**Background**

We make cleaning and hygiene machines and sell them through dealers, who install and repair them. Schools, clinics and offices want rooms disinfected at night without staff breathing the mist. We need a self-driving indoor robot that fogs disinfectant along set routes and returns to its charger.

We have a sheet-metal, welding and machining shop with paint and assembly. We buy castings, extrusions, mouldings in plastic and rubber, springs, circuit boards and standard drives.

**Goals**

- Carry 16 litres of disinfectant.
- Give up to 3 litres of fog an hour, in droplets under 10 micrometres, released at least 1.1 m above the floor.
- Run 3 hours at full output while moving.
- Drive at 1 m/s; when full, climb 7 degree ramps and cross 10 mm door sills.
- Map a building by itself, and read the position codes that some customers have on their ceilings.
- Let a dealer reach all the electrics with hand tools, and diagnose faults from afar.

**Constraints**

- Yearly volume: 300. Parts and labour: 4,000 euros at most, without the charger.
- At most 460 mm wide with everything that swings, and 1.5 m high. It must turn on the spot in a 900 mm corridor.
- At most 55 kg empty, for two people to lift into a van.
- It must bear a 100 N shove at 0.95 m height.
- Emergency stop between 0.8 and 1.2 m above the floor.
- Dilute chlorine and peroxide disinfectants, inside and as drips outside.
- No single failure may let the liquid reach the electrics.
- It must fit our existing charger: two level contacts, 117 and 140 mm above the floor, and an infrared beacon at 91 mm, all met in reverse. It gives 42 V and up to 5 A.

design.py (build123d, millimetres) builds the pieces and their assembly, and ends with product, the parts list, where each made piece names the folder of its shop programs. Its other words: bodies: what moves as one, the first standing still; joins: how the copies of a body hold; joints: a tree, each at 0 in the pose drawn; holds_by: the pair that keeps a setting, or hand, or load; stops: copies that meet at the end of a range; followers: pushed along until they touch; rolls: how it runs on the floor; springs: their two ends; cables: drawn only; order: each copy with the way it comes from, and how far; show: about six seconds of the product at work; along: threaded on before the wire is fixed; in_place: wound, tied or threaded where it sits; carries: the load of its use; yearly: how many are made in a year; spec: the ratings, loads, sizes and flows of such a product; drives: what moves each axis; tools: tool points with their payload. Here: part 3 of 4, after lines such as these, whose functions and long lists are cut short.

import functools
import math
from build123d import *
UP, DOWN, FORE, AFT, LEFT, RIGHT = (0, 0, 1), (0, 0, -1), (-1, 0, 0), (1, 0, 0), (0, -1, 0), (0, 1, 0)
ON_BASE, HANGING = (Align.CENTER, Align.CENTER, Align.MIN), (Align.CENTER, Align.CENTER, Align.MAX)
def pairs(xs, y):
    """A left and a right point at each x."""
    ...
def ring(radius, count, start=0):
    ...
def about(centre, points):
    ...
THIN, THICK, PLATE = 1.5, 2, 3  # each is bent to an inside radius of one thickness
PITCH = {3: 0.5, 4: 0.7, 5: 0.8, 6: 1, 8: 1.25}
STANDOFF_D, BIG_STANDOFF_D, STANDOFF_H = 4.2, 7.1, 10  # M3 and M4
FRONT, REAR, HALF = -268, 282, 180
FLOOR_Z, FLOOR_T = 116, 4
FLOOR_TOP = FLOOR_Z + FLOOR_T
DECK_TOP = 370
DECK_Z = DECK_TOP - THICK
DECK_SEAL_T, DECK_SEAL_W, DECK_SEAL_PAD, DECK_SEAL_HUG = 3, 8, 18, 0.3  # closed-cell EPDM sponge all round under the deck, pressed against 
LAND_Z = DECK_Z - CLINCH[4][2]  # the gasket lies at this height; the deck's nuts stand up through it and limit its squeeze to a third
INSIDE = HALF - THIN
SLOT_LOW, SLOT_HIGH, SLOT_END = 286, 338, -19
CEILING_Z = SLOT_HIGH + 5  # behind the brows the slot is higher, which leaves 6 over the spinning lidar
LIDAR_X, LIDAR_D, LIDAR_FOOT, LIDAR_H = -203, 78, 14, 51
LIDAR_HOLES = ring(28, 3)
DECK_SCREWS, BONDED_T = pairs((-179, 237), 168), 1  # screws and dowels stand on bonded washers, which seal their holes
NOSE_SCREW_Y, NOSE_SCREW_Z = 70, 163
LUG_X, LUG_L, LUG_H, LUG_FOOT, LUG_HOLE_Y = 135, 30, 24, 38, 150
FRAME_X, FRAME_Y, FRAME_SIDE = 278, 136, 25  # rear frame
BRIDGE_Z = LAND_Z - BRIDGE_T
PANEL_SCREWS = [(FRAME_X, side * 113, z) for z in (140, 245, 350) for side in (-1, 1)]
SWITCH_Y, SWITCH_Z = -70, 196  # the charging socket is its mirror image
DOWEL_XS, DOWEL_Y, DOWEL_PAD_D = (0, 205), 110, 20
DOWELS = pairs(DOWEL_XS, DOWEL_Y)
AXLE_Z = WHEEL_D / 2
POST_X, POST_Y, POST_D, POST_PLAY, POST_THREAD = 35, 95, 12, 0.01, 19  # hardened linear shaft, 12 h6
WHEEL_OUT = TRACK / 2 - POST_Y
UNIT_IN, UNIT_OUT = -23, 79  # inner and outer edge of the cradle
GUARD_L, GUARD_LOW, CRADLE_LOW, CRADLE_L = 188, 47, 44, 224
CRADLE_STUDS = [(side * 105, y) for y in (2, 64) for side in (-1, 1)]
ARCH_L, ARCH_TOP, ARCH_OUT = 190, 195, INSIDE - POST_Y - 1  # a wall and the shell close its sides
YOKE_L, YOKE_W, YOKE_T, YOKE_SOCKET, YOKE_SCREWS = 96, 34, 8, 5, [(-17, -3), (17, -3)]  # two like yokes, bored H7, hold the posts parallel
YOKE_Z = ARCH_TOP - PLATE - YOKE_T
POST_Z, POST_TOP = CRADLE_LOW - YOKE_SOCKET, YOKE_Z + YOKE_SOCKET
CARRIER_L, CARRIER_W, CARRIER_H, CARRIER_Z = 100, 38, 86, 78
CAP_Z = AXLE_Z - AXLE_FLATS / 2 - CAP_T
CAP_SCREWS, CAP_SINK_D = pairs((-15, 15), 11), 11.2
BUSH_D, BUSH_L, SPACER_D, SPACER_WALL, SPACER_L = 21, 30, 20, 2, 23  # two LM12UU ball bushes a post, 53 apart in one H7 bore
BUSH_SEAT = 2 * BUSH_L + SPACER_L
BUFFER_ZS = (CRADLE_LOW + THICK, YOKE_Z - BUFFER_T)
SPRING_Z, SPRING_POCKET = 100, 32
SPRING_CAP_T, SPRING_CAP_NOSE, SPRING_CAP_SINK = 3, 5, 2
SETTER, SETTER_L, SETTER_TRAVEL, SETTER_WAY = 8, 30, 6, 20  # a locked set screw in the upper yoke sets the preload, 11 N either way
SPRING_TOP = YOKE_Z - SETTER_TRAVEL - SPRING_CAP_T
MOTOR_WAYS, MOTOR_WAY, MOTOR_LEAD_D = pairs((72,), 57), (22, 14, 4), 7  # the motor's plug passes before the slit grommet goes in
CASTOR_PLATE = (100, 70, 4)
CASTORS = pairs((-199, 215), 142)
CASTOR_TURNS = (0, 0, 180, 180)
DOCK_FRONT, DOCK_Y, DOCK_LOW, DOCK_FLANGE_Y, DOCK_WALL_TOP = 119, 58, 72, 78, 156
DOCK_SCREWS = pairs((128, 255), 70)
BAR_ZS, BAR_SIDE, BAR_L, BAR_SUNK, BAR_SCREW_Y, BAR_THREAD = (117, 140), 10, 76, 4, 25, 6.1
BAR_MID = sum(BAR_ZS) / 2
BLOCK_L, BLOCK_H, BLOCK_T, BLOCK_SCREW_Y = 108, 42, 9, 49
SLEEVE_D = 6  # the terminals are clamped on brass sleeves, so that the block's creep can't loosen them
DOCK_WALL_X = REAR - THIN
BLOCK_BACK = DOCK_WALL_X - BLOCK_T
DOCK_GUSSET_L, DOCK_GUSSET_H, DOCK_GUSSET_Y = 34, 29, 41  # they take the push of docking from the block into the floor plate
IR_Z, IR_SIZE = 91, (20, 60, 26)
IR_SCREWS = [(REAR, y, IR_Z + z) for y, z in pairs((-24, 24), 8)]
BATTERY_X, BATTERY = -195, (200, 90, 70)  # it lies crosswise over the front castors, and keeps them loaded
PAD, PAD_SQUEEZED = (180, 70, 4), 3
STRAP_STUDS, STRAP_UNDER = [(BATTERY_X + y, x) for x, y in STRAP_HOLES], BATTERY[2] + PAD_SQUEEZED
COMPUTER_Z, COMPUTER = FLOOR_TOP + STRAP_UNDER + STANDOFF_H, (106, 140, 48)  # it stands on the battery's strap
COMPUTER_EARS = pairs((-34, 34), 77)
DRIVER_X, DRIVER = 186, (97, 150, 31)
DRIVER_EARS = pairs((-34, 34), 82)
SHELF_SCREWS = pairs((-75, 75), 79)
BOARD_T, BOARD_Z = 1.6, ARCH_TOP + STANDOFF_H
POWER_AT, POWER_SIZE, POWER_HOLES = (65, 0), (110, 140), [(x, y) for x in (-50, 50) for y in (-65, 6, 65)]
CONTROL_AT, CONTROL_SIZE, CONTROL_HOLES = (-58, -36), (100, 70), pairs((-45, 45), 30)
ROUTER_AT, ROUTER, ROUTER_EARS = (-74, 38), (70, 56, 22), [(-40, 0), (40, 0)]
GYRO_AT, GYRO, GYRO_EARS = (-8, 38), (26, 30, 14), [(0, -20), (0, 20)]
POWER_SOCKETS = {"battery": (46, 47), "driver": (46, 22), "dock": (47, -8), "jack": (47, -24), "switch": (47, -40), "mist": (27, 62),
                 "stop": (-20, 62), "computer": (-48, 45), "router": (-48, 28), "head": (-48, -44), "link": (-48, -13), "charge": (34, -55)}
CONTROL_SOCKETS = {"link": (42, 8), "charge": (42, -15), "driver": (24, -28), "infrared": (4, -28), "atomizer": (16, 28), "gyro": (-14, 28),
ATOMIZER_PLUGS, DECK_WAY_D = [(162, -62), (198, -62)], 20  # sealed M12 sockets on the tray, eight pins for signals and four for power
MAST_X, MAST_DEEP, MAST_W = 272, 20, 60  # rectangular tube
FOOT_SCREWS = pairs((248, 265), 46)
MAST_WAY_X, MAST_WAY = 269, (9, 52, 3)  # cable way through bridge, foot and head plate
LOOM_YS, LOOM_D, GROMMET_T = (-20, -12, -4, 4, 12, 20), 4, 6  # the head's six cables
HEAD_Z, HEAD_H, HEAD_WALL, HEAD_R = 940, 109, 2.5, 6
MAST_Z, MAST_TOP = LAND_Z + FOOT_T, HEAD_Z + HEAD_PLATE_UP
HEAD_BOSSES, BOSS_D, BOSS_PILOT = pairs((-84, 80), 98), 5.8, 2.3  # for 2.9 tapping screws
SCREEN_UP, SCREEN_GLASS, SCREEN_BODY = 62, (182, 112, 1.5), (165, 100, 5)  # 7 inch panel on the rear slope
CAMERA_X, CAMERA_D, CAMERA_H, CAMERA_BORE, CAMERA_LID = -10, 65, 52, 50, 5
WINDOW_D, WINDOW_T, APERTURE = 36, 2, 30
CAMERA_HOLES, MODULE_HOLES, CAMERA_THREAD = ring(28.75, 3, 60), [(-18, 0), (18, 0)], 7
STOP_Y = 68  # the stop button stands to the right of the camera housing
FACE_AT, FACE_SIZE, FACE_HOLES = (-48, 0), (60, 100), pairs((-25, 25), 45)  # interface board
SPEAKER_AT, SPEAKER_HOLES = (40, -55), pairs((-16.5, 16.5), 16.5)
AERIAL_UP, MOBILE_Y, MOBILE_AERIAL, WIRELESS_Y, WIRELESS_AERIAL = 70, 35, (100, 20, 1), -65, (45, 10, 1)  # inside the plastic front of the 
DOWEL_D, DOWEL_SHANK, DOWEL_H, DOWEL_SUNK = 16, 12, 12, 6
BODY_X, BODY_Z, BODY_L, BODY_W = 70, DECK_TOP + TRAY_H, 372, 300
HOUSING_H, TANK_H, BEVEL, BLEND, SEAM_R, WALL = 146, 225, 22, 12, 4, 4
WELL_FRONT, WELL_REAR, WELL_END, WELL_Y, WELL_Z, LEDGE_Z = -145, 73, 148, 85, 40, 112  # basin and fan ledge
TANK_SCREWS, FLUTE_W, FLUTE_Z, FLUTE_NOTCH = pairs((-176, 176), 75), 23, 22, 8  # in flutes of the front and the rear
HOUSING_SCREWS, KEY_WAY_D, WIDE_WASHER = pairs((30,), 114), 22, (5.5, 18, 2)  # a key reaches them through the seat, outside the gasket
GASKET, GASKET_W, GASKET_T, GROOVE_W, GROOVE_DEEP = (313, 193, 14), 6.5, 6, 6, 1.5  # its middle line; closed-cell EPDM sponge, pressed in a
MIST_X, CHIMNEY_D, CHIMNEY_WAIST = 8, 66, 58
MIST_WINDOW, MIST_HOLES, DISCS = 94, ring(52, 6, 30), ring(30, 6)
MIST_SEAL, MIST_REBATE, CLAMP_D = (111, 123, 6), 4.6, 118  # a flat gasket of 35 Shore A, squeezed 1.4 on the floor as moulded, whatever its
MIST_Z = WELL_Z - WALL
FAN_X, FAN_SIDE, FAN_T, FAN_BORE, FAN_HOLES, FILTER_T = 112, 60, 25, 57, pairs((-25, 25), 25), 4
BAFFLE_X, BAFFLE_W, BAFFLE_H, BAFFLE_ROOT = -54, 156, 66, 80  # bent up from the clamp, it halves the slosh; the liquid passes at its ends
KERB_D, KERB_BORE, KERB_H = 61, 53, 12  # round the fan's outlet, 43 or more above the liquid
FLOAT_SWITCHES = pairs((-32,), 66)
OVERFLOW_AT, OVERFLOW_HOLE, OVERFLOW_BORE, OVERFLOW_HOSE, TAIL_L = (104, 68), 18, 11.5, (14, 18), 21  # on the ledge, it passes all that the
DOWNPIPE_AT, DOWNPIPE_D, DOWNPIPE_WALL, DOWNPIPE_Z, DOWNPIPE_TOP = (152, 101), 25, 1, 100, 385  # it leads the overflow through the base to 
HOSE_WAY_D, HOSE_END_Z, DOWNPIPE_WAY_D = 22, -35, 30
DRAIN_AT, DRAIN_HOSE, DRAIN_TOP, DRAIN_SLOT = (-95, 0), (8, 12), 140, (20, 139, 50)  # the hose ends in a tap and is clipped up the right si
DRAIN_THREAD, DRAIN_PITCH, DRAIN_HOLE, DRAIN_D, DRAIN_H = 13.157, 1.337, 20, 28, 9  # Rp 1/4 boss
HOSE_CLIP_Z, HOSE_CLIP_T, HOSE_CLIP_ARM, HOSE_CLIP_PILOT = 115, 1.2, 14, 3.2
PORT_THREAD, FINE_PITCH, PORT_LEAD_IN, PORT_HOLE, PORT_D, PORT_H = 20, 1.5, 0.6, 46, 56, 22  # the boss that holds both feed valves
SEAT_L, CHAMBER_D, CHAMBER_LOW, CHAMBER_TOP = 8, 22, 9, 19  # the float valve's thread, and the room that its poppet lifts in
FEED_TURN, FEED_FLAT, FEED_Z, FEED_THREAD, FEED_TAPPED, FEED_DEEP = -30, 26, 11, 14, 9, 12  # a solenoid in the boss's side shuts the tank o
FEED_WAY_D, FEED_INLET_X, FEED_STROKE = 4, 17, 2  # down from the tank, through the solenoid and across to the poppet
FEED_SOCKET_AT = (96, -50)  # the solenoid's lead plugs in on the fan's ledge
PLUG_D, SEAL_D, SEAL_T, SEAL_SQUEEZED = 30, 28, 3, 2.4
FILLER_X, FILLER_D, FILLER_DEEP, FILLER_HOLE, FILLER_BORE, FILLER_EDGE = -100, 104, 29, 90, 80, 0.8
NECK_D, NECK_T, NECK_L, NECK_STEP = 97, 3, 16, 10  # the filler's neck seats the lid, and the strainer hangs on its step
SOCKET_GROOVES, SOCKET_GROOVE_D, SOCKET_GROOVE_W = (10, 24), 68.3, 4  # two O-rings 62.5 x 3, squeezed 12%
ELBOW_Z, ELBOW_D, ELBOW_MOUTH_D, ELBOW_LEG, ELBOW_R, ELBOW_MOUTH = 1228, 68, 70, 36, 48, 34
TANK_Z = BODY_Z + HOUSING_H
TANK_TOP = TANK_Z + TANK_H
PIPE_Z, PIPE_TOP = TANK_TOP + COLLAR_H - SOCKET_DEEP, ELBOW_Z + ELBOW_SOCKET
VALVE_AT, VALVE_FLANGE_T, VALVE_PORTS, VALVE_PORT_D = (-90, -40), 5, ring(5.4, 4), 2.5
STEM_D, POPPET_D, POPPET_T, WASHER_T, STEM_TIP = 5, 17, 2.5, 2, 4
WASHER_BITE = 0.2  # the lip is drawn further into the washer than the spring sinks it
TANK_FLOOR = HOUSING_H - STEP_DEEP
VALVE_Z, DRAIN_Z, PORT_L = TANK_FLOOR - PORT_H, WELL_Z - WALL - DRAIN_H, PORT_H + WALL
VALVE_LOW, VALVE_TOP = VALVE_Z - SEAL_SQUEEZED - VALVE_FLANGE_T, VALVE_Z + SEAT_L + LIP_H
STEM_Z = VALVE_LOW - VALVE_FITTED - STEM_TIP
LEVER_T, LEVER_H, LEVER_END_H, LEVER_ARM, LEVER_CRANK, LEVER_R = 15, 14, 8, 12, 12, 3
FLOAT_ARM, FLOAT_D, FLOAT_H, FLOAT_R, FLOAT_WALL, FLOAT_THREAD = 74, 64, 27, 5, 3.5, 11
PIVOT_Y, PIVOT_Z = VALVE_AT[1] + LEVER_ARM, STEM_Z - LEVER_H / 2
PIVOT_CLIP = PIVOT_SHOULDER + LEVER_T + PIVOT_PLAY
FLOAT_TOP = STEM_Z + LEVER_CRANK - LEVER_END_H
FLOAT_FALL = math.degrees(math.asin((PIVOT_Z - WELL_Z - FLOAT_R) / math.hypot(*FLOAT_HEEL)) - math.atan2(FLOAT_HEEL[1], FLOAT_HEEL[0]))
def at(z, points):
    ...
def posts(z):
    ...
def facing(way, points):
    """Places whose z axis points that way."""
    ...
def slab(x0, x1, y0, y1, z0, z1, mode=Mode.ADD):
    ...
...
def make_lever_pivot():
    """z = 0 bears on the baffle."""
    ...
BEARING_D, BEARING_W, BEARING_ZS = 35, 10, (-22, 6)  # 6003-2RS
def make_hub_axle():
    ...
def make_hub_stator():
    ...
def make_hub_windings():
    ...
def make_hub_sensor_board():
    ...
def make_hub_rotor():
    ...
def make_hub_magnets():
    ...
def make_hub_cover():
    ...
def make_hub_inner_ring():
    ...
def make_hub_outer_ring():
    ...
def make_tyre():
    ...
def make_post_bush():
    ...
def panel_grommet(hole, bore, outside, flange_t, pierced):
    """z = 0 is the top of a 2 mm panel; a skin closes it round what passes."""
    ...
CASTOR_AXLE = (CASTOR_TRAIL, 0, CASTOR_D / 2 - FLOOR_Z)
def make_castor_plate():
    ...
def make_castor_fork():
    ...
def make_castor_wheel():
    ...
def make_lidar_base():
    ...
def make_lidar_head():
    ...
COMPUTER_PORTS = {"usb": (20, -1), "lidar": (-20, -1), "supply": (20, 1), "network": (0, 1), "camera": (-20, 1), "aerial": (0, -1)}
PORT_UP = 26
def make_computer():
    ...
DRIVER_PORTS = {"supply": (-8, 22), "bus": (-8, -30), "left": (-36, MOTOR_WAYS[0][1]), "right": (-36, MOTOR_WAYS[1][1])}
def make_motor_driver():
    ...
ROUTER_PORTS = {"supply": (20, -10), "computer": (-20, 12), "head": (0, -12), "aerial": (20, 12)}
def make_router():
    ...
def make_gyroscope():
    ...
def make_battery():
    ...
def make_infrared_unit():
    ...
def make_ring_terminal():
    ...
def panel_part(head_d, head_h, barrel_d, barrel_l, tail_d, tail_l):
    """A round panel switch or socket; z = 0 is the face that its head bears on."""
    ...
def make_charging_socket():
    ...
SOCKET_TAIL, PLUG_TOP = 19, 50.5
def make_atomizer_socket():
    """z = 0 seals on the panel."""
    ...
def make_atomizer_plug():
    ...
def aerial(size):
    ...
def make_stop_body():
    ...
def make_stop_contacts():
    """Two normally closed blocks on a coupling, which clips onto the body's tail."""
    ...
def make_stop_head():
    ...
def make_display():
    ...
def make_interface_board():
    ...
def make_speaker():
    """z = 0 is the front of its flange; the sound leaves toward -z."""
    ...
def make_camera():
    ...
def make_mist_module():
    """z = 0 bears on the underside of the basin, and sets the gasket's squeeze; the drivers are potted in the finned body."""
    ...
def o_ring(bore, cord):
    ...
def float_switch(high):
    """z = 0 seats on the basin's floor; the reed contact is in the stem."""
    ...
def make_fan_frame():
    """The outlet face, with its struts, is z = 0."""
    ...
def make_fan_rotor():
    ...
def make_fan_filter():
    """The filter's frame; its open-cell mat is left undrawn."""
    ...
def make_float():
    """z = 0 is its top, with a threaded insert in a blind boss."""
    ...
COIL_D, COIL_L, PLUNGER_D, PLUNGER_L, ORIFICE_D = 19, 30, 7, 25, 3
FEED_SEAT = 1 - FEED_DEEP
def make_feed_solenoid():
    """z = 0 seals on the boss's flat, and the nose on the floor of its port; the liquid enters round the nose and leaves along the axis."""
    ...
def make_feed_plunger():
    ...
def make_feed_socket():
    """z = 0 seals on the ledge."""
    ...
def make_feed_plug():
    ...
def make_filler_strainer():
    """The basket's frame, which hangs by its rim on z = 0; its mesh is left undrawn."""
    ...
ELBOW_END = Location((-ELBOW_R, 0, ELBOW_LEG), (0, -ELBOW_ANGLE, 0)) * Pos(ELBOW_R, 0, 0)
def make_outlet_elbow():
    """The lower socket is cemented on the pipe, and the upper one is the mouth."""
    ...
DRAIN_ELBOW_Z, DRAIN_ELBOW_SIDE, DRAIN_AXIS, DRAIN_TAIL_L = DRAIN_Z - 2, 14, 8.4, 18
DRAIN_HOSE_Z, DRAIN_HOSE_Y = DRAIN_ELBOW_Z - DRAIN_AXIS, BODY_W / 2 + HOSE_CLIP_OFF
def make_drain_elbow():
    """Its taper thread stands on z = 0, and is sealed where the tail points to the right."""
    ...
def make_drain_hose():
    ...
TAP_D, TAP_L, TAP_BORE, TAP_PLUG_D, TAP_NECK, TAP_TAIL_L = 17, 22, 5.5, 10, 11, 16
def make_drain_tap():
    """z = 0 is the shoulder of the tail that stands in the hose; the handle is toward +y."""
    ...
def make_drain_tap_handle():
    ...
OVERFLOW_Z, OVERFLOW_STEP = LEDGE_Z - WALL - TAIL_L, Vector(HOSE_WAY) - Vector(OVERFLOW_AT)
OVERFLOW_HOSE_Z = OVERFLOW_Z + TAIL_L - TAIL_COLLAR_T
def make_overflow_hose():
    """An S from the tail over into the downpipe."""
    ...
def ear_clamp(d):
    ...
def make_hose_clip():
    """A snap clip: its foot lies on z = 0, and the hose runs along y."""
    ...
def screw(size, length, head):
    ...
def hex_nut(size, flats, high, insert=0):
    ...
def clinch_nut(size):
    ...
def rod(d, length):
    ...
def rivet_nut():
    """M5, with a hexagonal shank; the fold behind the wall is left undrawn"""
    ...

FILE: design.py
def set_screw(size, length):
    """Its top is z = 0."""
    with BuildPart() as grub:
        Cylinder(size / 2, length, align=HANGING)
        chamfer(grub.edges().group_by(Axis.Z)[0], 0.6)
        with BuildSketch():
            RegularPolygon(size / 4, 6, major_radius=False)
        extrude(amount=-size / 2, mode=Mode.SUBTRACT)
    return grub.part


def e_clip(groove, outside, thick):
    with BuildPart() as clip:
        add(washer(groove, outside, thick))
        slab(0, outside, -0.42 * groove, 0.42 * groove, 0, thick, Mode.SUBTRACT)
    return clip.part


# Places that the assembly and the product share; the left copy comes first

UNITS = [Rot(0, 0, turn) * Pos(0, POST_Y, 0) for turn in (180, 0)]
HUBS = [unit * Plane((0, WHEEL_OUT, AXLE_Z), x_dir=FORE, z_dir=RIGHT).location for unit in UNITS]
FORKS = [Pos(x, y, FLOOR_Z) * Rot(0, 0, turn) for (x, y), turn in zip(CASTORS, CASTOR_TURNS)]
HEAD, ATOMIZER = Pos(MAST_X, 0, HEAD_Z), Pos(BODY_X, 0, BODY_Z)
NOSE_SCREWS = [(FRONT, side * NOSE_SCREW_Y, NOSE_SCREW_Z) for side in (-1, 1)]
TERMINALS = [Plane((BLOCK_BACK, BAR_SCREW_Y, BAR_ZS[0]), x_dir=LEFT, z_dir=FORE), Plane((BLOCK_BACK, -BAR_SCREW_Y, BAR_ZS[1]), x_dir=UP, z_dir=FORE)]
PANEL_FACE = FRAME_X + THIN
CARD_Z = MAST_TOP + STANDOFF_H
HEAD_TOP = HEAD_Z + HEAD_H
PIPE_X = BODY_X + MIST_X
FAN_Z = LEDGE_Z - WALL
STRAP = Pos(BATTERY_X, 0, FLOOR_TOP) * Rot(0, 0, 90)
COMPUTER_POSTS = about((BATTERY_X, 0), COMPUTER_EARS)
VALVE_PORT = ATOMIZER * Pos(*VALVE_AT, VALVE_Z)
FEED = VALVE_PORT * Rot(0, 0, FEED_TURN) * Pos(FEED_FLAT, 0, FEED_Z) * Rot(0, 90, 0)
FEED_WAY = (*ring(1, 1, FEED_TURN)[0], 0)
FEED_SOCKET = ATOMIZER * Pos(*FEED_SOCKET_AT, LEDGE_Z)

FILLER = Pos(BODY_X + FILLER_X, 0, TANK_TOP - FILLER_DEEP)
DRAIN_TAP = ATOMIZER * Pos(DRAIN_AT[0], DRAIN_HOSE_Y, DRAIN_TOP)
PIVOT = ATOMIZER * facing(FORE, [(BAFFLE_X, PIVOT_Y, PIVOT_Z)])[0]
FLOAT_AT = (VALVE_AT[0], PIVOT_Y + FLOAT_ARM)
DRAIN_TAIL = ATOMIZER * Pos(DRAIN_AT[0], DRAIN_AT[1] + DRAIN_ELBOW_SIDE / 2, DRAIN_HOSE_Z) * Rot(0, 0, 90)
AERIALS = [HEAD * AERIAL_PLANE.location * Pos(y, 0, 0) for y in (MOBILE_Y, WIRELESS_Y)]


def in_units(way, points):
    return [unit * place for unit in UNITS for place in facing(way, points)]


def in_atomizer(way, points):
    return [ATOMIZER * place for place in facing(way, points)]


def on_mast(points):
    return about((MAST_X, 0), points)


if __name__ == "__main__":
    def copies(piece, *groups):
        return [place * piece for group in groups for place in group]

    assembly = Compound(children=[
        Pos(0, 0, FLOOR_Z) * make_floor_plate(),  # Floor plate-1
        *copies(make_wheel_arch(), [unit * Pos(0, 0, FLOOR_TOP) for unit in UNITS]),  # Wheel arch
        *copies(make_arch_wall(), [unit * Pos(0, UNIT_IN, FLOOR_TOP) for unit in UNITS]),  # Arch wall
        *copies(make_dock_gusset(), [Pos(x, y, FLOOR_TOP) for x, y in pairs((BLOCK_BACK,), DOCK_GUSSET_Y)]),  # Dock gusset
        Pos(*DOWNPIPE_AT, DOWNPIPE_Z) * make_downpipe(),  # Downpipe-1
        *copies(make_front_upright(), [Pos(DOWEL_XS[0], 0, ARCH_TOP) * unit * Pos(0, DOWEL_Y - POST_Y, 0) for unit in UNITS]),  # Front upright
        *copies(make_rear_upright(), [Pos(DOWEL_XS[1], 0, FLOOR_TOP) * unit * Pos(0, DOWEL_Y - POST_Y, 0) for unit in UNITS]),  # Rear upright
        Pos(FRAME_X, 0, FLOOR_TOP) * make_rear_frame(),  # Rear frame-1
        Pos(0, 0, BRIDGE_Z) * make_mast_bridge(),  # Mast bridge-1
        *copies(make_dowel_pad(), facing(UP, at(LAND_Z, DOWELS[2:]))),  # Dowel pad
        Pos(FRONT + THIN, 0, FLOOR_TOP) * make_front_bracket(),  # Front bracket-1
        *copies(clinch_nut(6), facing(UP, at(FLOOR_TOP, CASTOR_NUTS))),  # Castor nut
        *copies(clinch_nut(5), facing(DOWN, at(DECK_Z - THICK, DOWELS[:2]))),  # Dowel nut
        *copies(clinch_nut(5), facing(AFT, [(x + THIN + THICK, y, z) for x, y, z in NOSE_SCREWS])),  # Nose nut
        *copies(clinch_nut(4), facing(FORE, [(x - THICK, y, z) for x, y, z in PANEL_SCREWS])),  # Panel nut
        *copies(make_motor_grommet(), [Pos(x, y, FLOOR_Z - 1) for x, y in MOTOR_WAYS]),  # Motor grommet

        *copies(make_wheel_cradle(), [unit * Pos(0, 0, CRADLE_LOW) for unit in UNITS]),  # Wheel cradle
        *copies(make_wheel_guard(), [unit * Pos(0, UNIT_OUT, GUARD_LOW) for unit in UNITS]),  # Wheel guard
        *copies(rod(5, 15), in_units(UP, at(FLOOR_Z - THICK, CRADLE_STUDS))),  # Cradle stud
        *copies(hex_nut(5, 8, 4.7, 1.5), in_units(UP, at(FLOOR_TOP, CRADLE_STUDS))),  # Cradle nut
        *copies(make_guide_post(), in_units(UP, posts(POST_Z))),  # Guide post
        *copies(make_post_yoke(), [unit * place for place in (Pos(0, 0, CRADLE_LOW - YOKE_T), Pos(0, 0, YOKE_Z + YOKE_T) * Rot(0, 180, 0)) for unit in UNITS]),  # Post yoke
        *copies(screw(6, 20, "button"), in_units(DOWN, posts(CRADLE_LOW - YOKE_T)), in_units(UP, posts(YOKE_Z + YOKE_T))),  # Post screw
        *copies(screw(5, 10, "button"), in_units(UP, at(CRADLE_LOW + THICK, YOKE_SCREWS)), in_units(UP, at(ARCH_TOP, YOKE_SCREWS))),  # Yoke screw
        *copies(make_droop_buffer(), *[in_units(UP, posts(z)) for z in BUFFER_ZS]),  # Droop buffer
        *copies(make_wheel_spring(), in_units(UP, [(0, 0, SPRING_Z)])),  # Wheel spring
        *copies(make_spring_cap(), in_units(UP, [(0, 0, SPRING_TOP)])),  # Spring cap
        *copies(set_screw(SETTER, SETTER_L), in_units(UP, [(0, 0, SPRING_TOP + SPRING_CAP_T - SPRING_CAP_SINK + SETTER_L)])),  # Preload screw
        *copies(hex_nut(SETTER, 13, 6.8), in_units(UP, [(0, 0, YOKE_Z + YOKE_T)])),  # Preload nut
        *copies(make_wheel_carrier(), [unit * Pos(0, 0, CARRIER_Z) for unit in UNITS]),  # Wheel carrier
        *copies(make_post_bush(), in_units(UP, posts(CARRIER_Z + BUSH_SEAT - BUSH_L)), in_units(UP, posts(CARRIER_Z))),  # Post bush
        *copies(make_bush_spacer(), in_units(UP, posts(CARRIER_Z + BUSH_L))),  # Bush spacer
        *copies(make_axle_cap(), [unit * Pos(0, 0, CAP_Z) for unit in UNITS]),  # Axle cap
        *copies(screw(5, 20, "sunk"), in_units(DOWN, at(CAP_Z, CAP_SCREWS))),  # Cap screw
        *copies(make_hub_axle(), HUBS),  # Hub axle
        *copies(make_hub_stator(), HUBS),  # Hub stator
        *copies(make_hub_windings(), HUBS),  # Hub windings
        *copies(make_hub_sensor_board(), HUBS),  # Hub sensor board
        *copies(make_hub_inner_ring(), [hub * Pos(0, 0, z) for hub in HUBS for z in BEARING_ZS]),  # Hub bearing inner ring
        *copies(make_hub_outer_ring(), [hub * Pos(0, 0, z) for hub in HUBS for z in BEARING_ZS]),  # Hub bearing outer ring
        *copies(make_hub_rotor(), HUBS),  # Hub rotor
        *copies(make_hub_magnets(), HUBS),  # Hub magnets
        *copies(make_hub_cover(), HUBS),  # Hub cover
        *copies(make_tyre(), HUBS),  # Tyre

        *copies(make_castor_plate(), FORKS),  # Castor plate
        *copies(make_castor_fork(), FORKS),  # Castor fork
        *copies(make_castor_wheel(), [fork * facing(RIGHT, [CASTOR_AXLE])[0] for fork in FORKS]),  # Castor wheel
        *copies(screw(6, 12, "sunk"), facing(DOWN, at(FLOOR_Z - CASTOR_PLATE[2], CASTOR_NUTS))),  # Castor screw

        Pos(0, 0, DOCK_LOW) * make_dock_box(),  # Dock box-1
        *copies(screw(4, 6, "button"), facing(DOWN, at(FLOOR_Z - THIN, DOCK_SCREWS))),  # Dock screw
        across(DOCK_WALL_X, 0, BAR_MID).location * make_contact_block(),  # Contact block-1
        *copies(make_contact_bar(), [across(DOCK_WALL_X - BAR_SUNK, 0, z).location for z in BAR_ZS]),  # Contact bar
        *copies(washer(4.3, SLEEVE_D, BLOCK_T - BAR_SUNK), facing(AFT, [(BLOCK_BACK, y, BAR_MID + z) for y, z in BAR_HOLES])),  # Bar sleeve
        *copies(make_ring_terminal(), [plane.location for plane in TERMINALS]),  # Ring terminal
        *copies(screw(4, 10, "button"), [plane.offset(0.8).location for plane in TERMINALS], facing(FORE, [(BLOCK_BACK, -p.origin.Y, p.origin.Z) for p in TERMINALS])),  # Bar screw
        *copies(screw(4, 10, "button"), facing(AFT, [(REAR, y, BAR_MID + z) for y, z in BLOCK_TAPS])),  # Block screw
        Pos(DOCK_WALL_X, 0, IR_Z) * make_infrared_unit(),  # Infrared unit-1
        *copies(screw(3, 6, "pan"), facing(AFT, IR_SCREWS)),  # Infrared screw

        STRAP * make_battery(),  # Battery-1
        STRAP * Pos(0, 0, STRAP_UNDER - PAD[2]) * make_battery_pad(),  # Battery pad-1
        STRAP * make_battery_strap(),  # Battery strap-1
        *copies(rod(4, 12), facing(UP, at(FLOOR_Z, STRAP_STUDS))),  # Strap stud
        *copies(hex_nut(4, 7, 3.2, 1.8), facing(UP, at(FLOOR_TOP + THIN, STRAP_STUDS))),  # Strap nut
        *copies(washer(4, BIG_STANDOFF_D, STANDOFF_H), facing(UP, at(FLOOR_TOP + STRAP_UNDER, COMPUTER_POSTS))),  # Computer standoff
        Pos(BATTERY_X, 0, COMPUTER_Z) * make_computer(),  # Navigation computer-1
        Pos(DRIVER_X, 0, FLOOR_TOP) * make_motor_driver(),  # Motor driver-1
        *copies(screw(4, 6, "button"), facing(UP, at(COMPUTER_Z + 2, COMPUTER_POSTS) + at(FLOOR_TOP + 2, about((DRIVER_X, 0), DRIVER_EARS)))),  # Unit screw
        Pos(0, 0, ARCH_TOP) * make_electronics_tray(),  # Electronics tray-1
        *copies(screw(3, 6, "pan"), facing(UP, at(ARCH_TOP + THICK, SHELF_SCREWS))),  # Tray screw
        *copies(clinch_nut(3), facing(DOWN, at(ARCH_TOP, UNIT_EARS))),  # Tray nut
        *copies(washer(3, STANDOFF_D, STANDOFF_H), facing(UP, at(ARCH_TOP, BOARD_POSTS))),  # Board standoff
        Pos(*POWER_AT, BOARD_Z) * make_power_board(),  # Power board-1
        Pos(*CONTROL_AT, BOARD_Z) * make_controller_board(),  # Controller board-1
        Pos(*ROUTER_AT, ARCH_TOP + THICK) * make_router(),  # Router-1
        Pos(*GYRO_AT, ARCH_TOP + THICK) * make_gyroscope(),  # Gyroscope-1
        *copies(screw(3, 6, "pan"), facing(UP, at(BOARD_Z + BOARD_T, BOARD_POSTS) + at(ARCH_TOP + THICK + 2, UNIT_EARS))),  # Board screw

        Pos(0, 0, FLOOR_TOP) * make_shell(),  # Shell-1
        *copies(make_shell_lug(), [Pos(LUG_X, 0, FLOOR_TOP) * unit * Pos(0, INSIDE - POST_Y, 0) for unit in UNITS]),  # Shell lug
        Pos(0, 0, SLOT_LOW - THIN) * make_lidar_shelf(),  # Lidar shelf-1
        Pos(0, 0, SLOT_LOW) * make_slot_liner(),  # Slot liner-1
        Pos(0, 0, CEILING_Z) * make_slot_ceiling(),  # Slot ceiling-1
        *copies(clinch_nut(4), facing(UP, at(LAND_Z, DECK_SCREWS))),  # Deck nut
        *copies(screw(4, 6, "button"), facing(UP, at(FLOOR_TOP + THIN, pairs((LUG_X,), LUG_HOLE_Y)))),  # Lug screw
        *copies(screw(5, 8, "button"), facing(FORE, NOSE_SCREWS)),  # Nose screw
        Pos(LIDAR_X, 0, SLOT_LOW) * make_lidar_base(),  # Lidar base-1
        Pos(LIDAR_X, 0, SLOT_LOW) * make_lidar_head(),  # Lidar head-1
        *copies(screw(3, 6, "pan"), facing(DOWN, at(SLOT_LOW - THIN, about((LIDAR_X, 0), LIDAR_HOLES)))),  # Lidar screw
        Pos(0, 0, DECK_Z) * make_deck(),  # Deck-1
        Pos(0, 0, DECK_Z - DECK_SEAL_T) * make_deck_gasket(),  # Deck gasket-1
        *copies(washer(4, 9, BONDED_T), facing(UP, at(DECK_TOP, DECK_SCREWS))),  # Deck screw seal
        *copies(screw(4, 8, "button"), facing(UP, at(DECK_TOP + BONDED_T, DECK_SCREWS))),  # Deck screw
        *copies(panel_grommet(DECK_WAY_D, 15, 25, 2, 5), facing(UP, at(DECK_TOP, ATOMIZER_PLUGS))),  # Deck grommet
        Pos(*DOWNPIPE_AT, DECK_TOP) * panel_grommet(DOWNPIPE_WAY_D, 24.2, 37, 2.2, 24),  # Downpipe grommet-1
        Pos(FRAME_X, 0, FLOOR_TOP) * make_rear_panel(),  # Rear panel-1
        *copies(screw(4, 8, "button"), facing(AFT, [(PANEL_FACE, y, z) for _, y, z in PANEL_SCREWS])),  # Panel screw
        across(PANEL_FACE, SWITCH_Y, SWITCH_Z).location * panel_part(22, 6, 19, 22, 16, 10),  # Power switch-1
        across(FRAME_X - 3, SWITCH_Y, SWITCH_Z).location * hex_nut(19, 22, 3),  # Power switch nut-1
        across(PANEL_FACE, -SWITCH_Y, SWITCH_Z).location * make_charging_socket(),  # Charging socket-1
        across(FRAME_X - 4, -SWITCH_Y, SWITCH_Z).location * hex_nut(12, 14, 4),  # Charging socket nut-1

        Pos(MAST_X, 0, LAND_Z) * make_mast_foot(),  # Mast foot-1
        Pos(MAST_X, 0, MAST_Z) * make_mast_tube(),  # Mast tube-1
        *copies(make_mast_gusset(), [Pos(MAST_X - MAST_DEEP / 2, side * (MAST_W / 2 - 5), MAST_Z) for side in (-1, 1)]),  # Mast gusset
        Pos(MAST_X, 0, MAST_TOP) * make_head_plate(),  # Head plate-1
        *copies(screw(6, 12, "cap"), facing(UP, at(MAST_Z, FOOT_SCREWS))),  # Mast screw
        *copies(make_loom_grommet(), [Pos(MAST_WAY_X, 0, z) for z in (BRIDGE_Z, MAST_TOP)]),  # Loom grommet
        *copies(washer(3, STANDOFF_D, STANDOFF_H), facing(UP, at(MAST_TOP, on_mast(HEAD_POSTS)))),  # Head standoff
        Pos(*on_mast([FACE_AT])[0], CARD_Z) * make_interface_board(),  # Interface board-1
        Pos(*on_mast([SPEAKER_AT])[0], CARD_Z) * make_speaker(),  # Speaker-1
        *copies(screw(3, 6, "pan"), facing(UP, at(CARD_Z + BOARD_T, on_mast(HEAD_POSTS[:4])) + at(CARD_Z + 1.5, on_mast(HEAD_POSTS[4:])))),  # Card screw
        HEAD * make_head_shell(),  # Head shell-1
        *copies(screw(2.9, 9.5, "pan"), facing(DOWN, at(MAST_TOP, on_mast(HEAD_BOSSES)))),  # Head screw
        HEAD * SCREEN_PLANE.location * make_display(),  # Display-1
        AERIALS[0] * aerial(MOBILE_AERIAL),  # Mobile antenna-1
        AERIALS[1] * aerial(WIRELESS_AERIAL),  # Wireless antenna-1
        HEAD * Pos(CAMERA_X, 0, HEAD_H) * make_camera(),  # Camera-1
        HEAD * Pos(CAMERA_X, 0, HEAD_H) * make_camera_housing(),  # Camera housing-1
        HEAD * Pos(CAMERA_X, 0, HEAD_H + CAMERA_H - WINDOW_T) * rod(WINDOW_D, WINDOW_T),  # Camera window-1
        *copies(screw(3, 8, "pan"), facing(DOWN, at(HEAD_TOP - HEAD_WALL, about((MAST_X + CAMERA_X, 0), MODULE_HOLES + CAMERA_HOLES)))),  # Camera screw
        HEAD * Pos(CAMERA_X, STOP_Y, HEAD_H) * make_stop_body(),  # Stop button body-1
        HEAD * Pos(CAMERA_X, STOP_Y, HEAD_H) * make_stop_head(),  # Stop button head-1
        HEAD * Pos(CAMERA_X, STOP_Y, HEAD_H) * make_stop_contacts(),  # Stop button contacts-1
        HEAD * Pos(CAMERA_X, STOP_Y, HEAD_H - HEAD_WALL - 6) * hex_nut(22, 27, 6),  # Stop button nut-1

        Pos(0, 0, DECK_TOP) * make_atomizer_tray(),  # Atomizer tray-1
        Pos(*ATOMIZER_PLUGS[0], BODY_Z) * make_atomizer_socket(),  # Signal socket-1
        Pos(*ATOMIZER_PLUGS[0], BODY_Z) * make_atomizer_plug(),  # Signal plug-1
        Pos(*ATOMIZER_PLUGS[1], BODY_Z) * make_atomizer_socket(),  # Atomizer socket-1
        Pos(*ATOMIZER_PLUGS[1], BODY_Z) * make_atomizer_plug(),  # Atomizer plug-1
        *copies(hex_nut(16, 19, 3), facing(DOWN, at(BODY_Z - THIN, ATOMIZER_PLUGS))),  # Atomizer socket nut
        *copies(clinch_nut(5), in_atomizer(DOWN, at(-THIN, HOUSING_SCREWS))),  # Housing nut
        *copies(washer(5, DOWEL_SHANK, BONDED_T), facing(UP, at(DECK_TOP, DOWELS))),  # Dowel seal
        *copies(make_atomizer_dowel(), facing(UP, at(BODY_Z, DOWELS))),  # Atomizer dowel
        *copies(screw(5, 40, "cap"), facing(UP, at(BODY_Z + DOWEL_H - DOWEL_SUNK, DOWELS))),  # Dowel screw
        ATOMIZER * make_atomizer_housing(),  # Atomizer housing-1
        *copies(washer(*WIDE_WASHER), in_atomizer(UP, at(WALL, HOUSING_SCREWS) + at(HOUSING_H + FLUTE_Z, TANK_SCREWS))),  # Wide washer
        *copies(screw(5, 12, "button"), in_atomizer(UP, at(WALL + WIDE_WASHER[2], HOUSING_SCREWS))),  # Housing screw
        *copies(rivet_nut(), in_atomizer(UP, at(HOUSING_H, TANK_SCREWS))),  # Tank nut
        *copies(screw(5, 40, "button"), in_atomizer(UP, at(HOUSING_H + FLUTE_Z + WIDE_WASHER[2], TANK_SCREWS))),  # Tank screw
        ATOMIZER * Pos(MIST_X, 0, MIST_Z) * make_mist_module(),  # Mist module-1
        *copies(rod(20, 1.2), in_atomizer(UP, at(WELL_Z, about((MIST_X, 0), DISCS)))),  # Piezo disc
        ATOMIZER * Pos(MIST_X, 0, MIST_Z - MIST_REBATE) * make_mist_seal(),  # Mist seal-1
        ATOMIZER * Pos(MIST_X, 0, WELL_Z) * make_mist_clamp(),  # Mist clamp-1
        *copies(screw(4, 10, "button"), in_atomizer(UP, at(WELL_Z + THIN, about((MIST_X, 0), MIST_HOLES)))),  # Mist screw
        ATOMIZER * Pos(*FLOAT_SWITCHES[0], WELL_Z) * float_switch(34),  # Low level switch-1
        ATOMIZER * Pos(*FLOAT_SWITCHES[1], WELL_Z) * float_switch(60),  # High level switch-1
        *copies(hex_nut(10, 14, 4), in_atomizer(DOWN, at(WELL_Z - WALL, FLOAT_SWITCHES))),  # Level switch nut
        ATOMIZER * Pos(*DRAIN_AT, DRAIN_Z) * make_drain_boss(),  # Drain boss-1
        ATOMIZER * Pos(*DRAIN_AT, DRAIN_ELBOW_Z) * make_drain_elbow(),  # Drain elbow-1
        DRAIN_TAIL * make_drain_hose(),  # Drain hose-1
        *copies(ear_clamp(DRAIN_HOSE[1]), [DRAIN_TAIL * Pos(3, 0, 0) * Rot(0, 90, 0) * Rot(0, 0, 90), DRAIN_TAP * Pos(0, 0, -9)]),  # Drain clamp
        DRAIN_TAP * make_drain_tap(),  # Drain tap-1
        DRAIN_TAP * Pos(0, 0, TAP_L / 2) * make_drain_tap_handle(),  # Drain tap handle-1
        ATOMIZER * Plane((DRAIN_AT[0], BODY_W / 2, HOSE_CLIP_Z), x_dir=AFT, z_dir=RIGHT).location * make_hose_clip(),  # Hose clip-1
        in_atomizer(RIGHT, [HOSE_CLIP_SCREW])[0] * Pos(0, 0, 2 * HOSE_CLIP_T) * screw(4.2, 9.5, "pan"),  # Hose clip screw-1
        ATOMIZER * Pos(*OVERFLOW_AT, OVERFLOW_Z) * make_overflow_tail(),  # Overflow tail-1
        ATOMIZER * Plane((*OVERFLOW_AT, OVERFLOW_HOSE_Z), x_dir=OVERFLOW_STEP, z_dir=UP).location * make_overflow_hose(),  # Overflow hose-1
        ATOMIZER * Pos(*OVERFLOW_AT, OVERFLOW_HOSE_Z - 10) * ear_clamp(OVERFLOW_HOSE[1]),  # Overflow clamp-1
        in_atomizer(DOWN, [(FAN_X, 0, LEDGE_Z + KERB_H)])[0] * make_fan_kerb(),  # Fan kerb-1
        ATOMIZER * Pos(FAN_X, 0, FAN_Z) * Rot(180, 0, 0) * make_fan_frame(),  # Fan frame-1
        ATOMIZER * Pos(FAN_X, 0, FAN_Z) * Rot(180, 0, 0) * make_fan_rotor(),  # Fan rotor-1
        ATOMIZER * Pos(FAN_X, 0, FAN_Z - FAN_T - FILTER_T) * make_fan_filter(),  # Fan filter-1
        *copies(washer(4, 9, 1), in_atomizer(UP, at(LEDGE_Z, about((FAN_X, 0), FAN_HOLES)))),  # Fan seal
        *copies(screw(4, 40, "button"), in_atomizer(UP, at(LEDGE_Z + 1, about((FAN_X, 0), FAN_HOLES)))),  # Fan screw
        *copies(hex_nut(4, 7, 3.2, 1.8), in_atomizer(DOWN, at(FAN_Z - FAN_T - FILTER_T, about((FAN_X, 0), FAN_HOLES)))),  # Fan nut
        FEED_SOCKET * make_feed_socket(),  # Feed socket-1
        in_atomizer(DOWN, at(FAN_Z, [FEED_SOCKET_AT]))[0] * hex_nut(10, 13, 3),  # Feed socket nut-1
        FEED_SOCKET * make_feed_plug(),  # Feed plug-1
        PIVOT * make_lever_pivot(),  # Lever pivot-1
        PIVOT * Pos(0, 0, PIVOT_CLIP) * e_clip(PIVOT_GROOVE, 11, PIVOT_CLIP_T),  # Pivot clip-1
        in_atomizer(AFT, [(BAFFLE_X + THIN, PIVOT_Y, PIVOT_Z)])[0] * screw(4, 10, "button"),  # Pivot screw-1
        ATOMIZER * across(VALVE_AT[0] - LEVER_T / 2, PIVOT_Y, PIVOT_Z).location * make_float_lever(),  # Float lever-1
        ATOMIZER * Pos(*FLOAT_AT, FLOAT_TOP) * make_float(),  # Float-1
        ATOMIZER * Pos(*FLOAT_AT, FLOAT_TOP + LEVER_END_H) * screw(5, 16, "button"),  # Float screw-1
        ATOMIZER * Pos(0, 0, SEAT_Z - GROOVE_DEEP) * make_tank_gasket(),  # Tank gasket-1
        ATOMIZER * Pos(0, 0, HOUSING_H) * make_tank(),  # Tank-1
        ATOMIZER * Pos(MIST_X, 0, TANK_FLOOR) * make_mist_guide(),  # Mist guide-1
        VALVE_PORT * Rot(0, 0, FEED_TURN) * make_port_boss(),  # Port boss-1
        FEED * make_feed_solenoid(),  # Feed solenoid-1
        FEED * Pos(0, 0, FEED_SEAT) * make_feed_plunger(),  # Feed plunger-1
        VALVE_PORT * washer(PORT_THREAD, SEAL_D, SEAL_T, -SEAL_T),  # Port seal-1
        VALVE_PORT * make_valve_seat(),  # Valve seat-1
        ATOMIZER * Pos(*VALVE_AT, STEM_Z) * make_valve_stem(),  # Valve stem-1

        ATOMIZER * Pos(*VALVE_AT, VALVE_TOP - WASHER_BITE) * make_valve_washer(),  # Valve washer-1
        ATOMIZER * Pos(*VALVE_AT, STEM_Z + STEM_TIP) * make_valve_spring(),  # Valve spring-1
        ATOMIZER * Pos(*VALVE_AT, STEM_Z + STEM_TIP - CLIP_T) * e_clip(CLIP_GROOVE, 7, CLIP_T),  # Valve clip-1
        FILLER * make_filler_neck(),  # Filler neck-1
        FILLER * Pos(0, 0, -NECK_STEP) * make_filler_strainer(),  # Filler strainer-1
        FILLER * Pos(0, 0, NECK_T) * make_filler_lid(),  # Filler lid-1
        FILLER * Pos(0, 0, NECK_T - WALL / 2) * o_ring(74, 3),  # Lid seal-1
        Pos(PIPE_X, 0, TANK_TOP) * make_pipe_collar(),  # Pipe collar-1
        *copies(o_ring(62.5, 3), [Pos(PIPE_X, 0, TANK_TOP + z) for z in SOCKET_GROOVES]),  # Pipe seal
        Pos(PIPE_X, 0, PIPE_Z) * make_mist_pipe(),  # Mist pipe-1
        Pos(PIPE_X, 0, ELBOW_Z) * make_outlet_elbow(),  # Outlet elbow-1
    ])


# The product

WHITE, BLACK, PALE = "#e9eeee paint", "#2f2f2f paint", "#e4e4ea plastic"
SIDES, CORNERS = ("left", "right"), ("front left", "front right", "rear left", "rear right")
HUB_MOTOR = "hub servo motor 6.5 inch, 36 V 150 W, 5 N m, Hall sensors and 4096 count encoder, solid tyre"
CASTOR = "swivel castor 75 x 26, plate 100 x 70, 60 kg"
LIDAR = "scanning lidar 905 nm on its brushless motor, 10 Hz, 5 V 2 W"
FAN = "axial fan with brushless motor, 60 x 60 x 25, 12 V 2 W, 38 m3/h, IP68"
MIST = "ultrasonic mist module, six 1.7 MHz discs, 36 V 90 W, for 30 to 42 V, 3 L/h, with thermistor and thermal fuse"
STOP = "emergency stop switch for a 22 mm hole, latching 40 mm head, two clip-on NC blocks, 240 V 3 A"
M12_SOCKET = "circular connector M12 A, {} pins, panel, front mount, {}, IP67"
M12_PLUG = "circular cable plug M12 A, {} pins, straight, {}, IP67"
M12_RATINGS = {"Atomizer": (4, "250 V, 4 A"), "Signal": (8, "30 V, 2 A")}
SWITCH = "panel push button 19 mm, latching, raised, 48 V 5 A"
JACK = "DC barrel socket with a break contact, panel 5.5 x 2.5, M12, 48 V 5 A"
SOLENOID = "cartridge solenoid valve M14 x 1.5, normally closed, 3 mm orifice, inlet screen, PVDF with FKM seals, 12 V 2 W, IP68"
M8_SOCKET = "circular connector M8 A, 3 pins, panel, front mount, 60 V, 3 A, IP68"
TAP = "quarter-turn mini tap with two 8 mm hose barbs, PP with FKM seals"
BONDED = "bonded washer M{}, {} x 1, 316 with a self-centring FKM lip"


def each(name, last, first=1):
    return [f"{name}-{k}" for k in range(first, last + 1)]


def share(name, side, count, first=1):
    """The copies on one side, where each side has count of them."""
    return each(name, first + (side + 1) * count - 1, first + side * count)


def made(name, material, finish, **more):
    return {name: {"folder": name.lower().replace(" ", "_"), "material": material, "finish": finish, **more}}


def bought(what, material, finish, grams, **more):
    return {"bought": what, "material": material, "finish": finish, "grams": grams, **more}


def standard(what, *names, **more):
    return {name: {"bought": what, **more} for name in names}


def thread(male, d, pitch, start, end):
    return {"male": male, "d": d, "pitch": pitch, "from": list(start), "to": list(end)}


def axial(male, d, pitch, z0, z1):
    return [thread(male, d, pitch, (0, 0, z0), (0, 0, z1))]


def tapped_holes(size, points, z0, z1):
    return [thread(False, size, PITCH[size], (x, y, z0), (x, y, z1)) for x, y in points]


def joined(how, others, name):
    return [[other, name, how] for other in others]


def put(way, travel, *names):
    return {"put": [one for name in names for one in ([name] if isinstance(name, str) else name)], **({"from": list(way), "travel": travel} if way else {})}


def first(*names):
    return put(None, 0, *names)


def group(name, *steps):
    return {"group": name, "steps": list(steps)}


def hub_fixed(side):
    return [f"{name}-{side + 1}" for name in ("Hub axle", "Hub stator", "Hub windings", "Hub sensor board")] + share("Hub bearing inner ring", side, 2)


def hub_turning(side):
    return [f"{name}-{side + 1}" for name in ("Hub rotor", "Hub magnets", "Hub cover", "Tyre")] + share("Hub bearing outer ring", side, 2)


def drive_unit(side):
    """Built on the bench, with its spring shut in between the yokes."""
    name, k = SIDES[side], side + 1
    return [group(f"{name} cradle", first(f"Wheel cradle-{k}"), put((LEFT, RIGHT)[side], 20, f"Wheel guard-{k}"), put(DOWN, 90, share("Cradle stud", side, 4)),
                  put(DOWN, 15, f"Post yoke-{k}"), put(UP, 90, share("Yoke screw", side, 2))),
            group(f"{name} motor", first(f"Wheel carrier-{k}"), put(DOWN, 90, share("Post bush", side, 2)), put(DOWN, 60, share("Bush spacer", side, 2)), put(DOWN, 40, share("Post bush", side, 2, 5)),
                  put(DOWN, 100, hub_fixed(side), hub_turning(side)), put(DOWN, 90, f"Axle cap-{k}"), put(DOWN, 100, share("Cap screw", side, 4))),
            group(f"{name} drive", first(f"@{name} cradle"), put(UP, 100, share("Guide post", side, 2)), put(DOWN, 25, share("Post screw", side, 2)),
                  put(UP, 160, share("Droop buffer", side, 2)), put(UP, 200, f"@{name} motor"), put(UP, 100, f"Wheel spring-{k}"), put(UP, 25, f"Spring cap-{k}", share("Droop buffer", side, 2, 5)),
                  put(UP, 20, f"Post yoke-{k + 2}"), put(UP, 25, share("Post screw", side, 2, 5), f"Preload screw-{k}"), put(UP, 20, f"Preload nut-{k}"))]


def lead(d, *corners, colour="black", moving=None):
    """A cable that runs straight between its corners, each rounded to 3.5 diameters. moving: the body that carries its start."""
    points = [Vector(corner) for corner in corners]
    ways = [(b - a).normalized() for a, b in zip(points, points[1:])]
    marks = [(points[0], ways[0])]
    for corner, before, after in zip(points[1:-1], ways, ways[1:]):
        back = 3.5 * d * math.tan(math.radians(before.get_angle(after)) / 2)
        marks += [(corner - before * back, before), (corner + after * back, after)]
    marks.append((points[-1], ways[-1]))
    marks = [mark for k, mark in enumerate(marks) if k == 0 or (mark[0] - marks[k - 1][0]).length > 0.5]
    return {"d": d, "finish": f"{colour} rubber", "through": [[moving if moving and k < 2 else "base", [round(v, 1) for v in p], [round(v, 3) for v in way]] for k, (p, way) in enumerate(marks)]}


def twin(d, shift, *corners, colour="red"):
    """Both leads of a part, side by side."""
    return [lead(d, *[Vector(corner) + Vector(shift) * side for corner in corners], colour=name) for side, name in ((1, colour), (-1, "black"))]


def power(socket, shift=0):
    return POWER_AT[0] + POWER_SOCKETS[socket][0], POWER_AT[1] + POWER_SOCKETS[socket][1] + shift, BOARD_Z + BOARD_T


def control(socket):
    return CONTROL_AT[0] + CONTROL_SOCKETS[socket][0], CONTROL_AT[1] + CONTROL_SOCKETS[socket][1], BOARD_Z + BOARD_T


def over(z, start, end):
    """The corners of a run from one upright socket to another at height z."""
    return [start, (*start[:2], z), (*end[:2], z), end]


def computer(port, z):
    """From height z down into a plug on the computer's side."""
    x, side = BATTERY_X + COMPUTER_PORTS[port][0], COMPUTER_PORTS[port][1]
    return [(x, side * 105, z), (x, side * 105, COMPUTER_Z + PORT_UP), (x, side * (COMPUTER[1] / 2 + 4), COMPUTER_Z + PORT_UP)]


def rise(start, z):
    return [start, (*start[:2], z)]


def up_mast(way, low, high):
    return [(MAST_WAY_X, LOOM_YS[way], low), (MAST_WAY_X, LOOM_YS[way], high)]


def slack(plug, z, y, x, z_back):
    """From a plug on the tray out along a side of the basin: a loop that lets the atomizer be lifted and unplugged."""
    return [*rise(plug, z), (plug[0], y, z), (x, y, z), (x, y, z_back)]


def driver(port):
    return DRIVER_X + DRIVER_PORTS[port][0], DRIVER_PORTS[port][1], FLOOR_TOP + DRIVER[2] + 6


def router(port):
    return (*about(ROUTER_AT, [ROUTER_PORTS[port]])[0], ARCH_TOP + THICK + ROUTER[2] + 2)


def card(x, y):
    return MAST_X + FACE_AT[0] + x, FACE_AT[1] + y, CARD_Z + BOARD_T + 7


def to_aerial(k, z):
    """From height z in the head to the back of an antenna."""
    off, on = (tuple((AERIALS[k] * Pos(0, 0, out)).position) for out in (24, MOBILE_AERIAL[2]))
    return [(MAST_WAY_X - 26, off[1], z), off, on]


SIGNAL_PLUG, MIST_PLUG = at(BODY_Z + PLUG_TOP, ATOMIZER_PLUGS)
SIGNAL_SOCKET, MIST_SOCKET = at(BODY_Z - SOCKET_TAIL, ATOMIZER_PLUGS)
FAN_LEAD_Z = BODY_Z + FAN_Z - FAN_T / 2
MIST_LEADS_Z = BODY_Z + MIST_Z - 14
LOW_FLOAT, HIGH_FLOAT = at(BODY_Z + WELL_Z - 14, about((BODY_X, 0), FLOAT_SWITCHES))
SCREEN_BACK = [tuple((HEAD * SCREEN_PLANE.location * Pos(36, 0, z)).position) for z in (-35, -SCREEN_BODY[2])]
FEED_LEAD = [tuple((FEED * Pos(0, 0, z)).position) for z in (COIL_L, COIL_L + 28)]
FEED_X, FEED_Y, FEED_LEDGE = FEED_SOCKET.position
TAP_AT = tuple((DRAIN_TAP * Pos(0, 0, TAP_L / 2)).position)
FEED_ENDS = {"in": [BODY_X + FILLER_X, 0, TANK_Z + 100], "out": [BODY_X + BAFFLE_X - 10, 0, BODY_Z + WELL_Z + 20]}
FEED_OPEN = {"float": round(FLOAT_FALL, 1), "feed valve": FEED_STROKE}
VALVE_POINT = (BODY_X + VALVE_AT[0], VALVE_AT[1])
VALVE_LIFT = (LEVER_ARM + STEM_OUTLINE[0][0]) * math.tan(math.radians(FLOAT_FALL)) + LEVER_H / 2 * (1 / math.cos(math.radians(FLOAT_FALL)) - 1)
MOUTH = tuple((Pos(PIPE_X, 0, ELBOW_Z) * ELBOW_END * Pos(0, 0, ELBOW_MOUTH - 4)).position)

product = {
    "name": "Atomizing disinfection robot",
    "yearly": 300,
    "pieces": {
        **made("Floor plate", "mild steel S235", WHITE), **made("Wheel arch", "mild steel S235", WHITE), **made("Arch wall", "steel DC01", WHITE),
        **made("Dock gusset", "mild steel S235", WHITE), **made("Downpipe", "stainless steel 316", WHITE),
        **made("Front upright", "steel DC01", WHITE), **made("Rear upright", "steel DC01", WHITE),
        **made("Rear frame", "steel DC01", WHITE), **made("Mast bridge", "mild steel S235", WHITE), **made("Front bracket", "steel DC01", WHITE),
        **made("Shell", "steel DC01", WHITE), **made("Shell lug", "steel DC01", WHITE), **made("Lidar shelf", "steel DC01", WHITE),
        **made("Slot liner", "steel DC01", WHITE), **made("Slot ceiling", "steel DC01", WHITE),
        **made("Deck", "steel DC01", WHITE), **made("Deck gasket", "foam", "#e9eeee foam"), **made("Dowel pad", "steel DC01", WHITE), **made("Rear panel", "steel DC01", WHITE),
        **made("Wheel cradle", "steel DC01", BLACK), **made("Wheel guard", "steel DC01", BLACK),
        **made("Guide post", "hardened shaft steel", "chrome"), **made("Wheel carrier", "aluminium 6061-T6", "black anodised aluminium"),
        **made("Post yoke", "aluminium 6061-T6", "black anodised aluminium"), **made("Bush spacer", "aluminium 6061-T6", "aluminium"),
        **made("Axle cap", "aluminium 6061-T6", "black anodised aluminium"), **made("Wheel spring", "spring steel", "blackened steel"), **made("Spring cap", "aluminium 6061-T6", "aluminium"),
        **made("Droop buffer", "rubber NR", "black rubber"), **made("Motor grommet", "rubber EPDM", "black rubber"),
        **made("Dock box", "steel DC01", BLACK), **made("Contact block", "acetal (POM)", "black plastic"), **made("Contact bar", "copper", "copper"),
        **made("Battery strap", "steel DC01", "zinc steel"), **made("Battery pad", "foam", "dark grey foam"), **made("Electronics tray", "steel DC01", "zinc steel"),
        **made("Power board", "FR4", "green"), **made("Controller board", "FR4", "green"),
        **made("Mast tube", "mild steel S235", WHITE), **made("Mast foot", "mild steel S235", WHITE), **made("Mast gusset", "mild steel S235", WHITE),
        **made("Loom grommet", "rubber EPDM", "black rubber"), **made("Head plate", "mild steel S235", WHITE), **made("Head shell", "ABS", "#e2e4e4 plastic"), **made("Camera housing", "aluminium 6061-T6", "#eeeef0 paint"),
        **made("Atomizer tray", "steel DC01", "#dcdce2 paint"), **made("Atomizer dowel", "stainless steel 303", "stainless steel"),
        **made("Atomizer housing", "HDPE", PALE), **made("Tank", "HDPE", PALE), **made("Filler neck", "HDPE", PALE),
        **made("Port boss", "HDPE", PALE, threads=axial(False, PORT_THREAD, FINE_PITCH, PORT_LEAD_IN, CHAMBER_LOW) + [thread(False, FEED_THREAD, FINE_PITCH, (FEED_FLAT, 0, FEED_Z), (FEED_FLAT - FEED_TAPPED, 0, FEED_Z))]),
        **made("Drain boss", "HDPE", PALE, threads=axial(False, DRAIN_THREAD, DRAIN_PITCH, PORT_LEAD_IN, DRAIN_H + WALL)), **made("Overflow tail", "HDPE", PALE), **made("Fan kerb", "HDPE", PALE),
        **made("Mist clamp", "stainless steel 316", "stainless steel"), **made("Mist seal", "silicone", "red rubber"),
        **made("Tank gasket", "foam", "dark grey foam"), **made("Pipe collar", "HDPE", PALE), **made("Mist guide", "HDPE", PALE), **made("Filler lid", "HDPE", PALE),
        **made("Mist pipe", "PVC", PALE),
        **made("Valve seat", "PVC", "grey plastic", threads=axial(True, PORT_THREAD, FINE_PITCH, 0, SEAT_L)),
        **made("Valve stem", "stainless steel 316", "stainless steel"), **made("Valve washer", "silicone", "red rubber"),
        **made("Valve spring", "stainless steel 316", "stainless steel"),
        **made("Float lever", "PP", "blue plastic"), **made("Lever pivot", "stainless steel 316", "stainless steel"),

        "Hub axle": bought(HUB_MOTOR, "steel", "steel", 145), "Hub stator": bought(HUB_MOTOR, "electrical steel", "steel", 660),
        "Hub windings": bought(HUB_MOTOR, "copper", "copper", 330), "Hub sensor board": bought(HUB_MOTOR, "FR4", "green plastic", 10),
        "Hub bearing inner ring": bought(HUB_MOTOR, "bearing steel", "steel", 13), "Hub bearing outer ring": bought(HUB_MOTOR, "bearing steel", "steel", 26),
        "Hub rotor": bought(HUB_MOTOR, "aluminium", "#c9cdd2 paint", 360), "Hub magnets": bought(HUB_MOTOR, "neodymium on steel", "nickel", 350),
        "Hub cover": bought(HUB_MOTOR, "aluminium", "aluminium", 160), "Tyre": bought(HUB_MOTOR, "rubber", "black rubber", 420),
        "Castor plate": bought(CASTOR, "steel", BLACK, 260), "Castor fork": bought(CASTOR, "PA6", "#3a3a3a plastic", 150), "Castor wheel": bought(CASTOR, "polyurethane on PA6", "#3a3a3a plastic", 110),
        "Post bush": bought("linear ball bush 12 x 21 x 30, standard, 410 N, sealed", "bearing steel", "ground steel", 32),
        "Bar sleeve": bought("brass distance tube 6 x 4.3 x 5", "brass", "brass", 0.6),
        "Lidar base": bought(LIDAR, "aluminium", "black plastic", 130, threads=tapped_holes(3, LIDAR_HOLES, 0, 6)), "Lidar head": bought(LIDAR, "PC", "black plastic", 90),
        "Battery": bought("lithium-ion battery pack 37 V 14 Ah with protection board and thermistor", "plastic", "blue plastic", 2550),
        "Navigation computer": bought("fanless x86 computer, 32 GB, dual-band wireless, 12 V 15 W", "aluminium", "dark grey paint", 750),
        "Motor driver": bought("two-channel hub servo driver, 24 to 48 V, 15 A a channel, RS485, shorts the windings when off", "aluminium", "black paint", 430),
        "Router": bought("4G router, 12 V 3 W", "aluminium", "grey paint", 130), "Gyroscope": bought("single-axis gyroscope module, 5 V", "aluminium", "red paint", 25),
        "Infrared unit": bought("infrared docking sensor, 5 V", "plastic", "dark red plastic", 25, threads=[thread(False, 3, PITCH[3], (0, y, z - IR_Z), (-6, y, z - IR_Z)) for _, y, z in IR_SCREWS]),
        "Ring terminal": bought("insulated cable lug with a 4.3 eye, for 2.5 mm2", "copper, tinned", "tin", 1),
        "Power switch": bought(SWITCH, "stainless steel", "dark grey paint", 22, threads=axial(True, 19, 1, 0, -22)), "Power switch nut": bought(SWITCH, "brass", "nickel", 3, threads=axial(False, 19, 1, 0, 3)),
        "Charging socket": bought(JACK, "PA6", "black plastic", 3, threads=axial(True, 12, 1, 0, -14)), "Charging socket nut": bought(JACK, "brass", "nickel", 2, threads=axial(False, 12, 1, 0, 4)),
        **{f"{name} socket": bought(M12_SOCKET.format(*rating), "brass, nickel plated", "nickel", 21, threads=axial(True, 16, 1.5, -15, 0) + axial(False, 12, 1, -5, 4)) for name, rating in M12_RATINGS.items()},
        **{f"{name} plug": bought(M12_PLUG.format(*rating), "PA66", "black plastic", 23, threads=axial(True, 12, 1, -4.5, 4)) for name, rating in M12_RATINGS.items()},
        "Atomizer socket nut": bought("lock nut M16 x 1.5, 19 across flats", "brass", "nickel", 2.8, threads=axial(False, 16, 1.5, 0, 3)),
        "Deck grommet": bought("rubber grommet, blind, for a 20 mm hole, 20 x 15, 2 mm panel", "rubber EPDM", "black rubber", 2.4, flexible=True),
        "Downpipe grommet": bought("rubber grommet for a 30 mm hole, 30 x 24, 2 mm panel", "rubber EPDM", "black rubber", 4, flexible=True),
        "Mobile antenna": bought("self-adhesive LTE antenna 100 x 20, 700 to 2700 MHz, with coaxial lead and SMA plug", "FR4", "black plastic", 4),
        "Wireless antenna": bought("self-adhesive antenna 45 x 10, 2.4 and 5 GHz, with coaxial lead and SMA plug", "FR4", "black plastic", 1),
        "Stop button contacts": bought(STOP, "PA6", "grey plastic", 28), "Stop button body": bought(STOP, "PA6", "black plastic", 14, threads=axial(True, 22, 1.5, 0, -13)), "Stop button head": bought(STOP, "PA6", "red plastic", 14),
        "Stop button nut": bought(STOP, "PA6", "grey plastic", 4, threads=axial(False, 22, 1.5, 0, 6)),
        "Display": bought("7 inch IPS touch display 1024 x 600 with cover glass, 5 V 2.5 W", "glass", "black glass", 190),
        "Interface board": bought("single-board computer, 1 GB, 8 GB flash, wireless, 5 V 4 W", "FR4", "green plastic", 60),
        "Speaker": bought("voice speaker, 40 mm square flange, 4 ohm, 3 W", "zinc steel", "zinc steel", 44),
        "Camera": bought("5 megapixel USB camera for ceiling codes, 5 V 1 W", "aluminium", "black plastic", 55, threads=tapped_holes(3, MODULE_HOLES, 0, CAMERA_THREAD)),
        "Camera window": bought("glass disc 36 x 2", "glass", "clear", 5),
        "Mist module": bought(MIST, "stainless steel 316", "stainless steel", 900, threads=tapped_holes(4, MIST_HOLES, 0, -6.5)), "Piezo disc": bought(MIST, "glass-faced ceramic", "gold", 3),
        "Lid seal": bought("O-ring 74 x 3, FKM 60 Shore A", "rubber FKM", "black rubber", 3),
        "Pipe seal": bought("O-ring 62.5 x 3, FKM 60 Shore A", "rubber FKM", "black rubber", 3), "Port seal": bought("sealing washer 20 x 28 x 3, FKM", "rubber FKM", "black rubber", 2),
        **{name: bought(BONDED.format(*size), "stainless steel 316", "stainless steel", grams) for name, size, grams in (("Fan seal", (4, 9), 0.4), ("Deck screw seal", (4, 9), 0.4), ("Dowel seal", (5, 12), 0.7))},
        "Feed solenoid": bought(SOLENOID, "PVDF", "black plastic", 32, threads=axial(True, FEED_THREAD, FINE_PITCH, 0, 1.5 * FINE_PITCH - FEED_TAPPED)), "Feed plunger": bought(SOLENOID, "PVDF on stainless steel", "white plastic", 5),
        "Feed socket": bought(M8_SOCKET, "stainless steel 316", "stainless steel", 7, threads=axial(True, 10, 0.75, -11, 0) + axial(False, 8, 1, -5, 2)),
        "Feed socket nut": bought(M8_SOCKET, "stainless steel 316", "stainless steel", 1.6, threads=axial(False, 10, 0.75, 0, 3)),
        "Feed plug": bought("moulded cable plug M8 A, 3 pins, low angled, 316 ring, 60 V, 3 A, IP68", "PVC", "grey plastic", 6, threads=axial(True, 8, 1, -4.5, 2)),
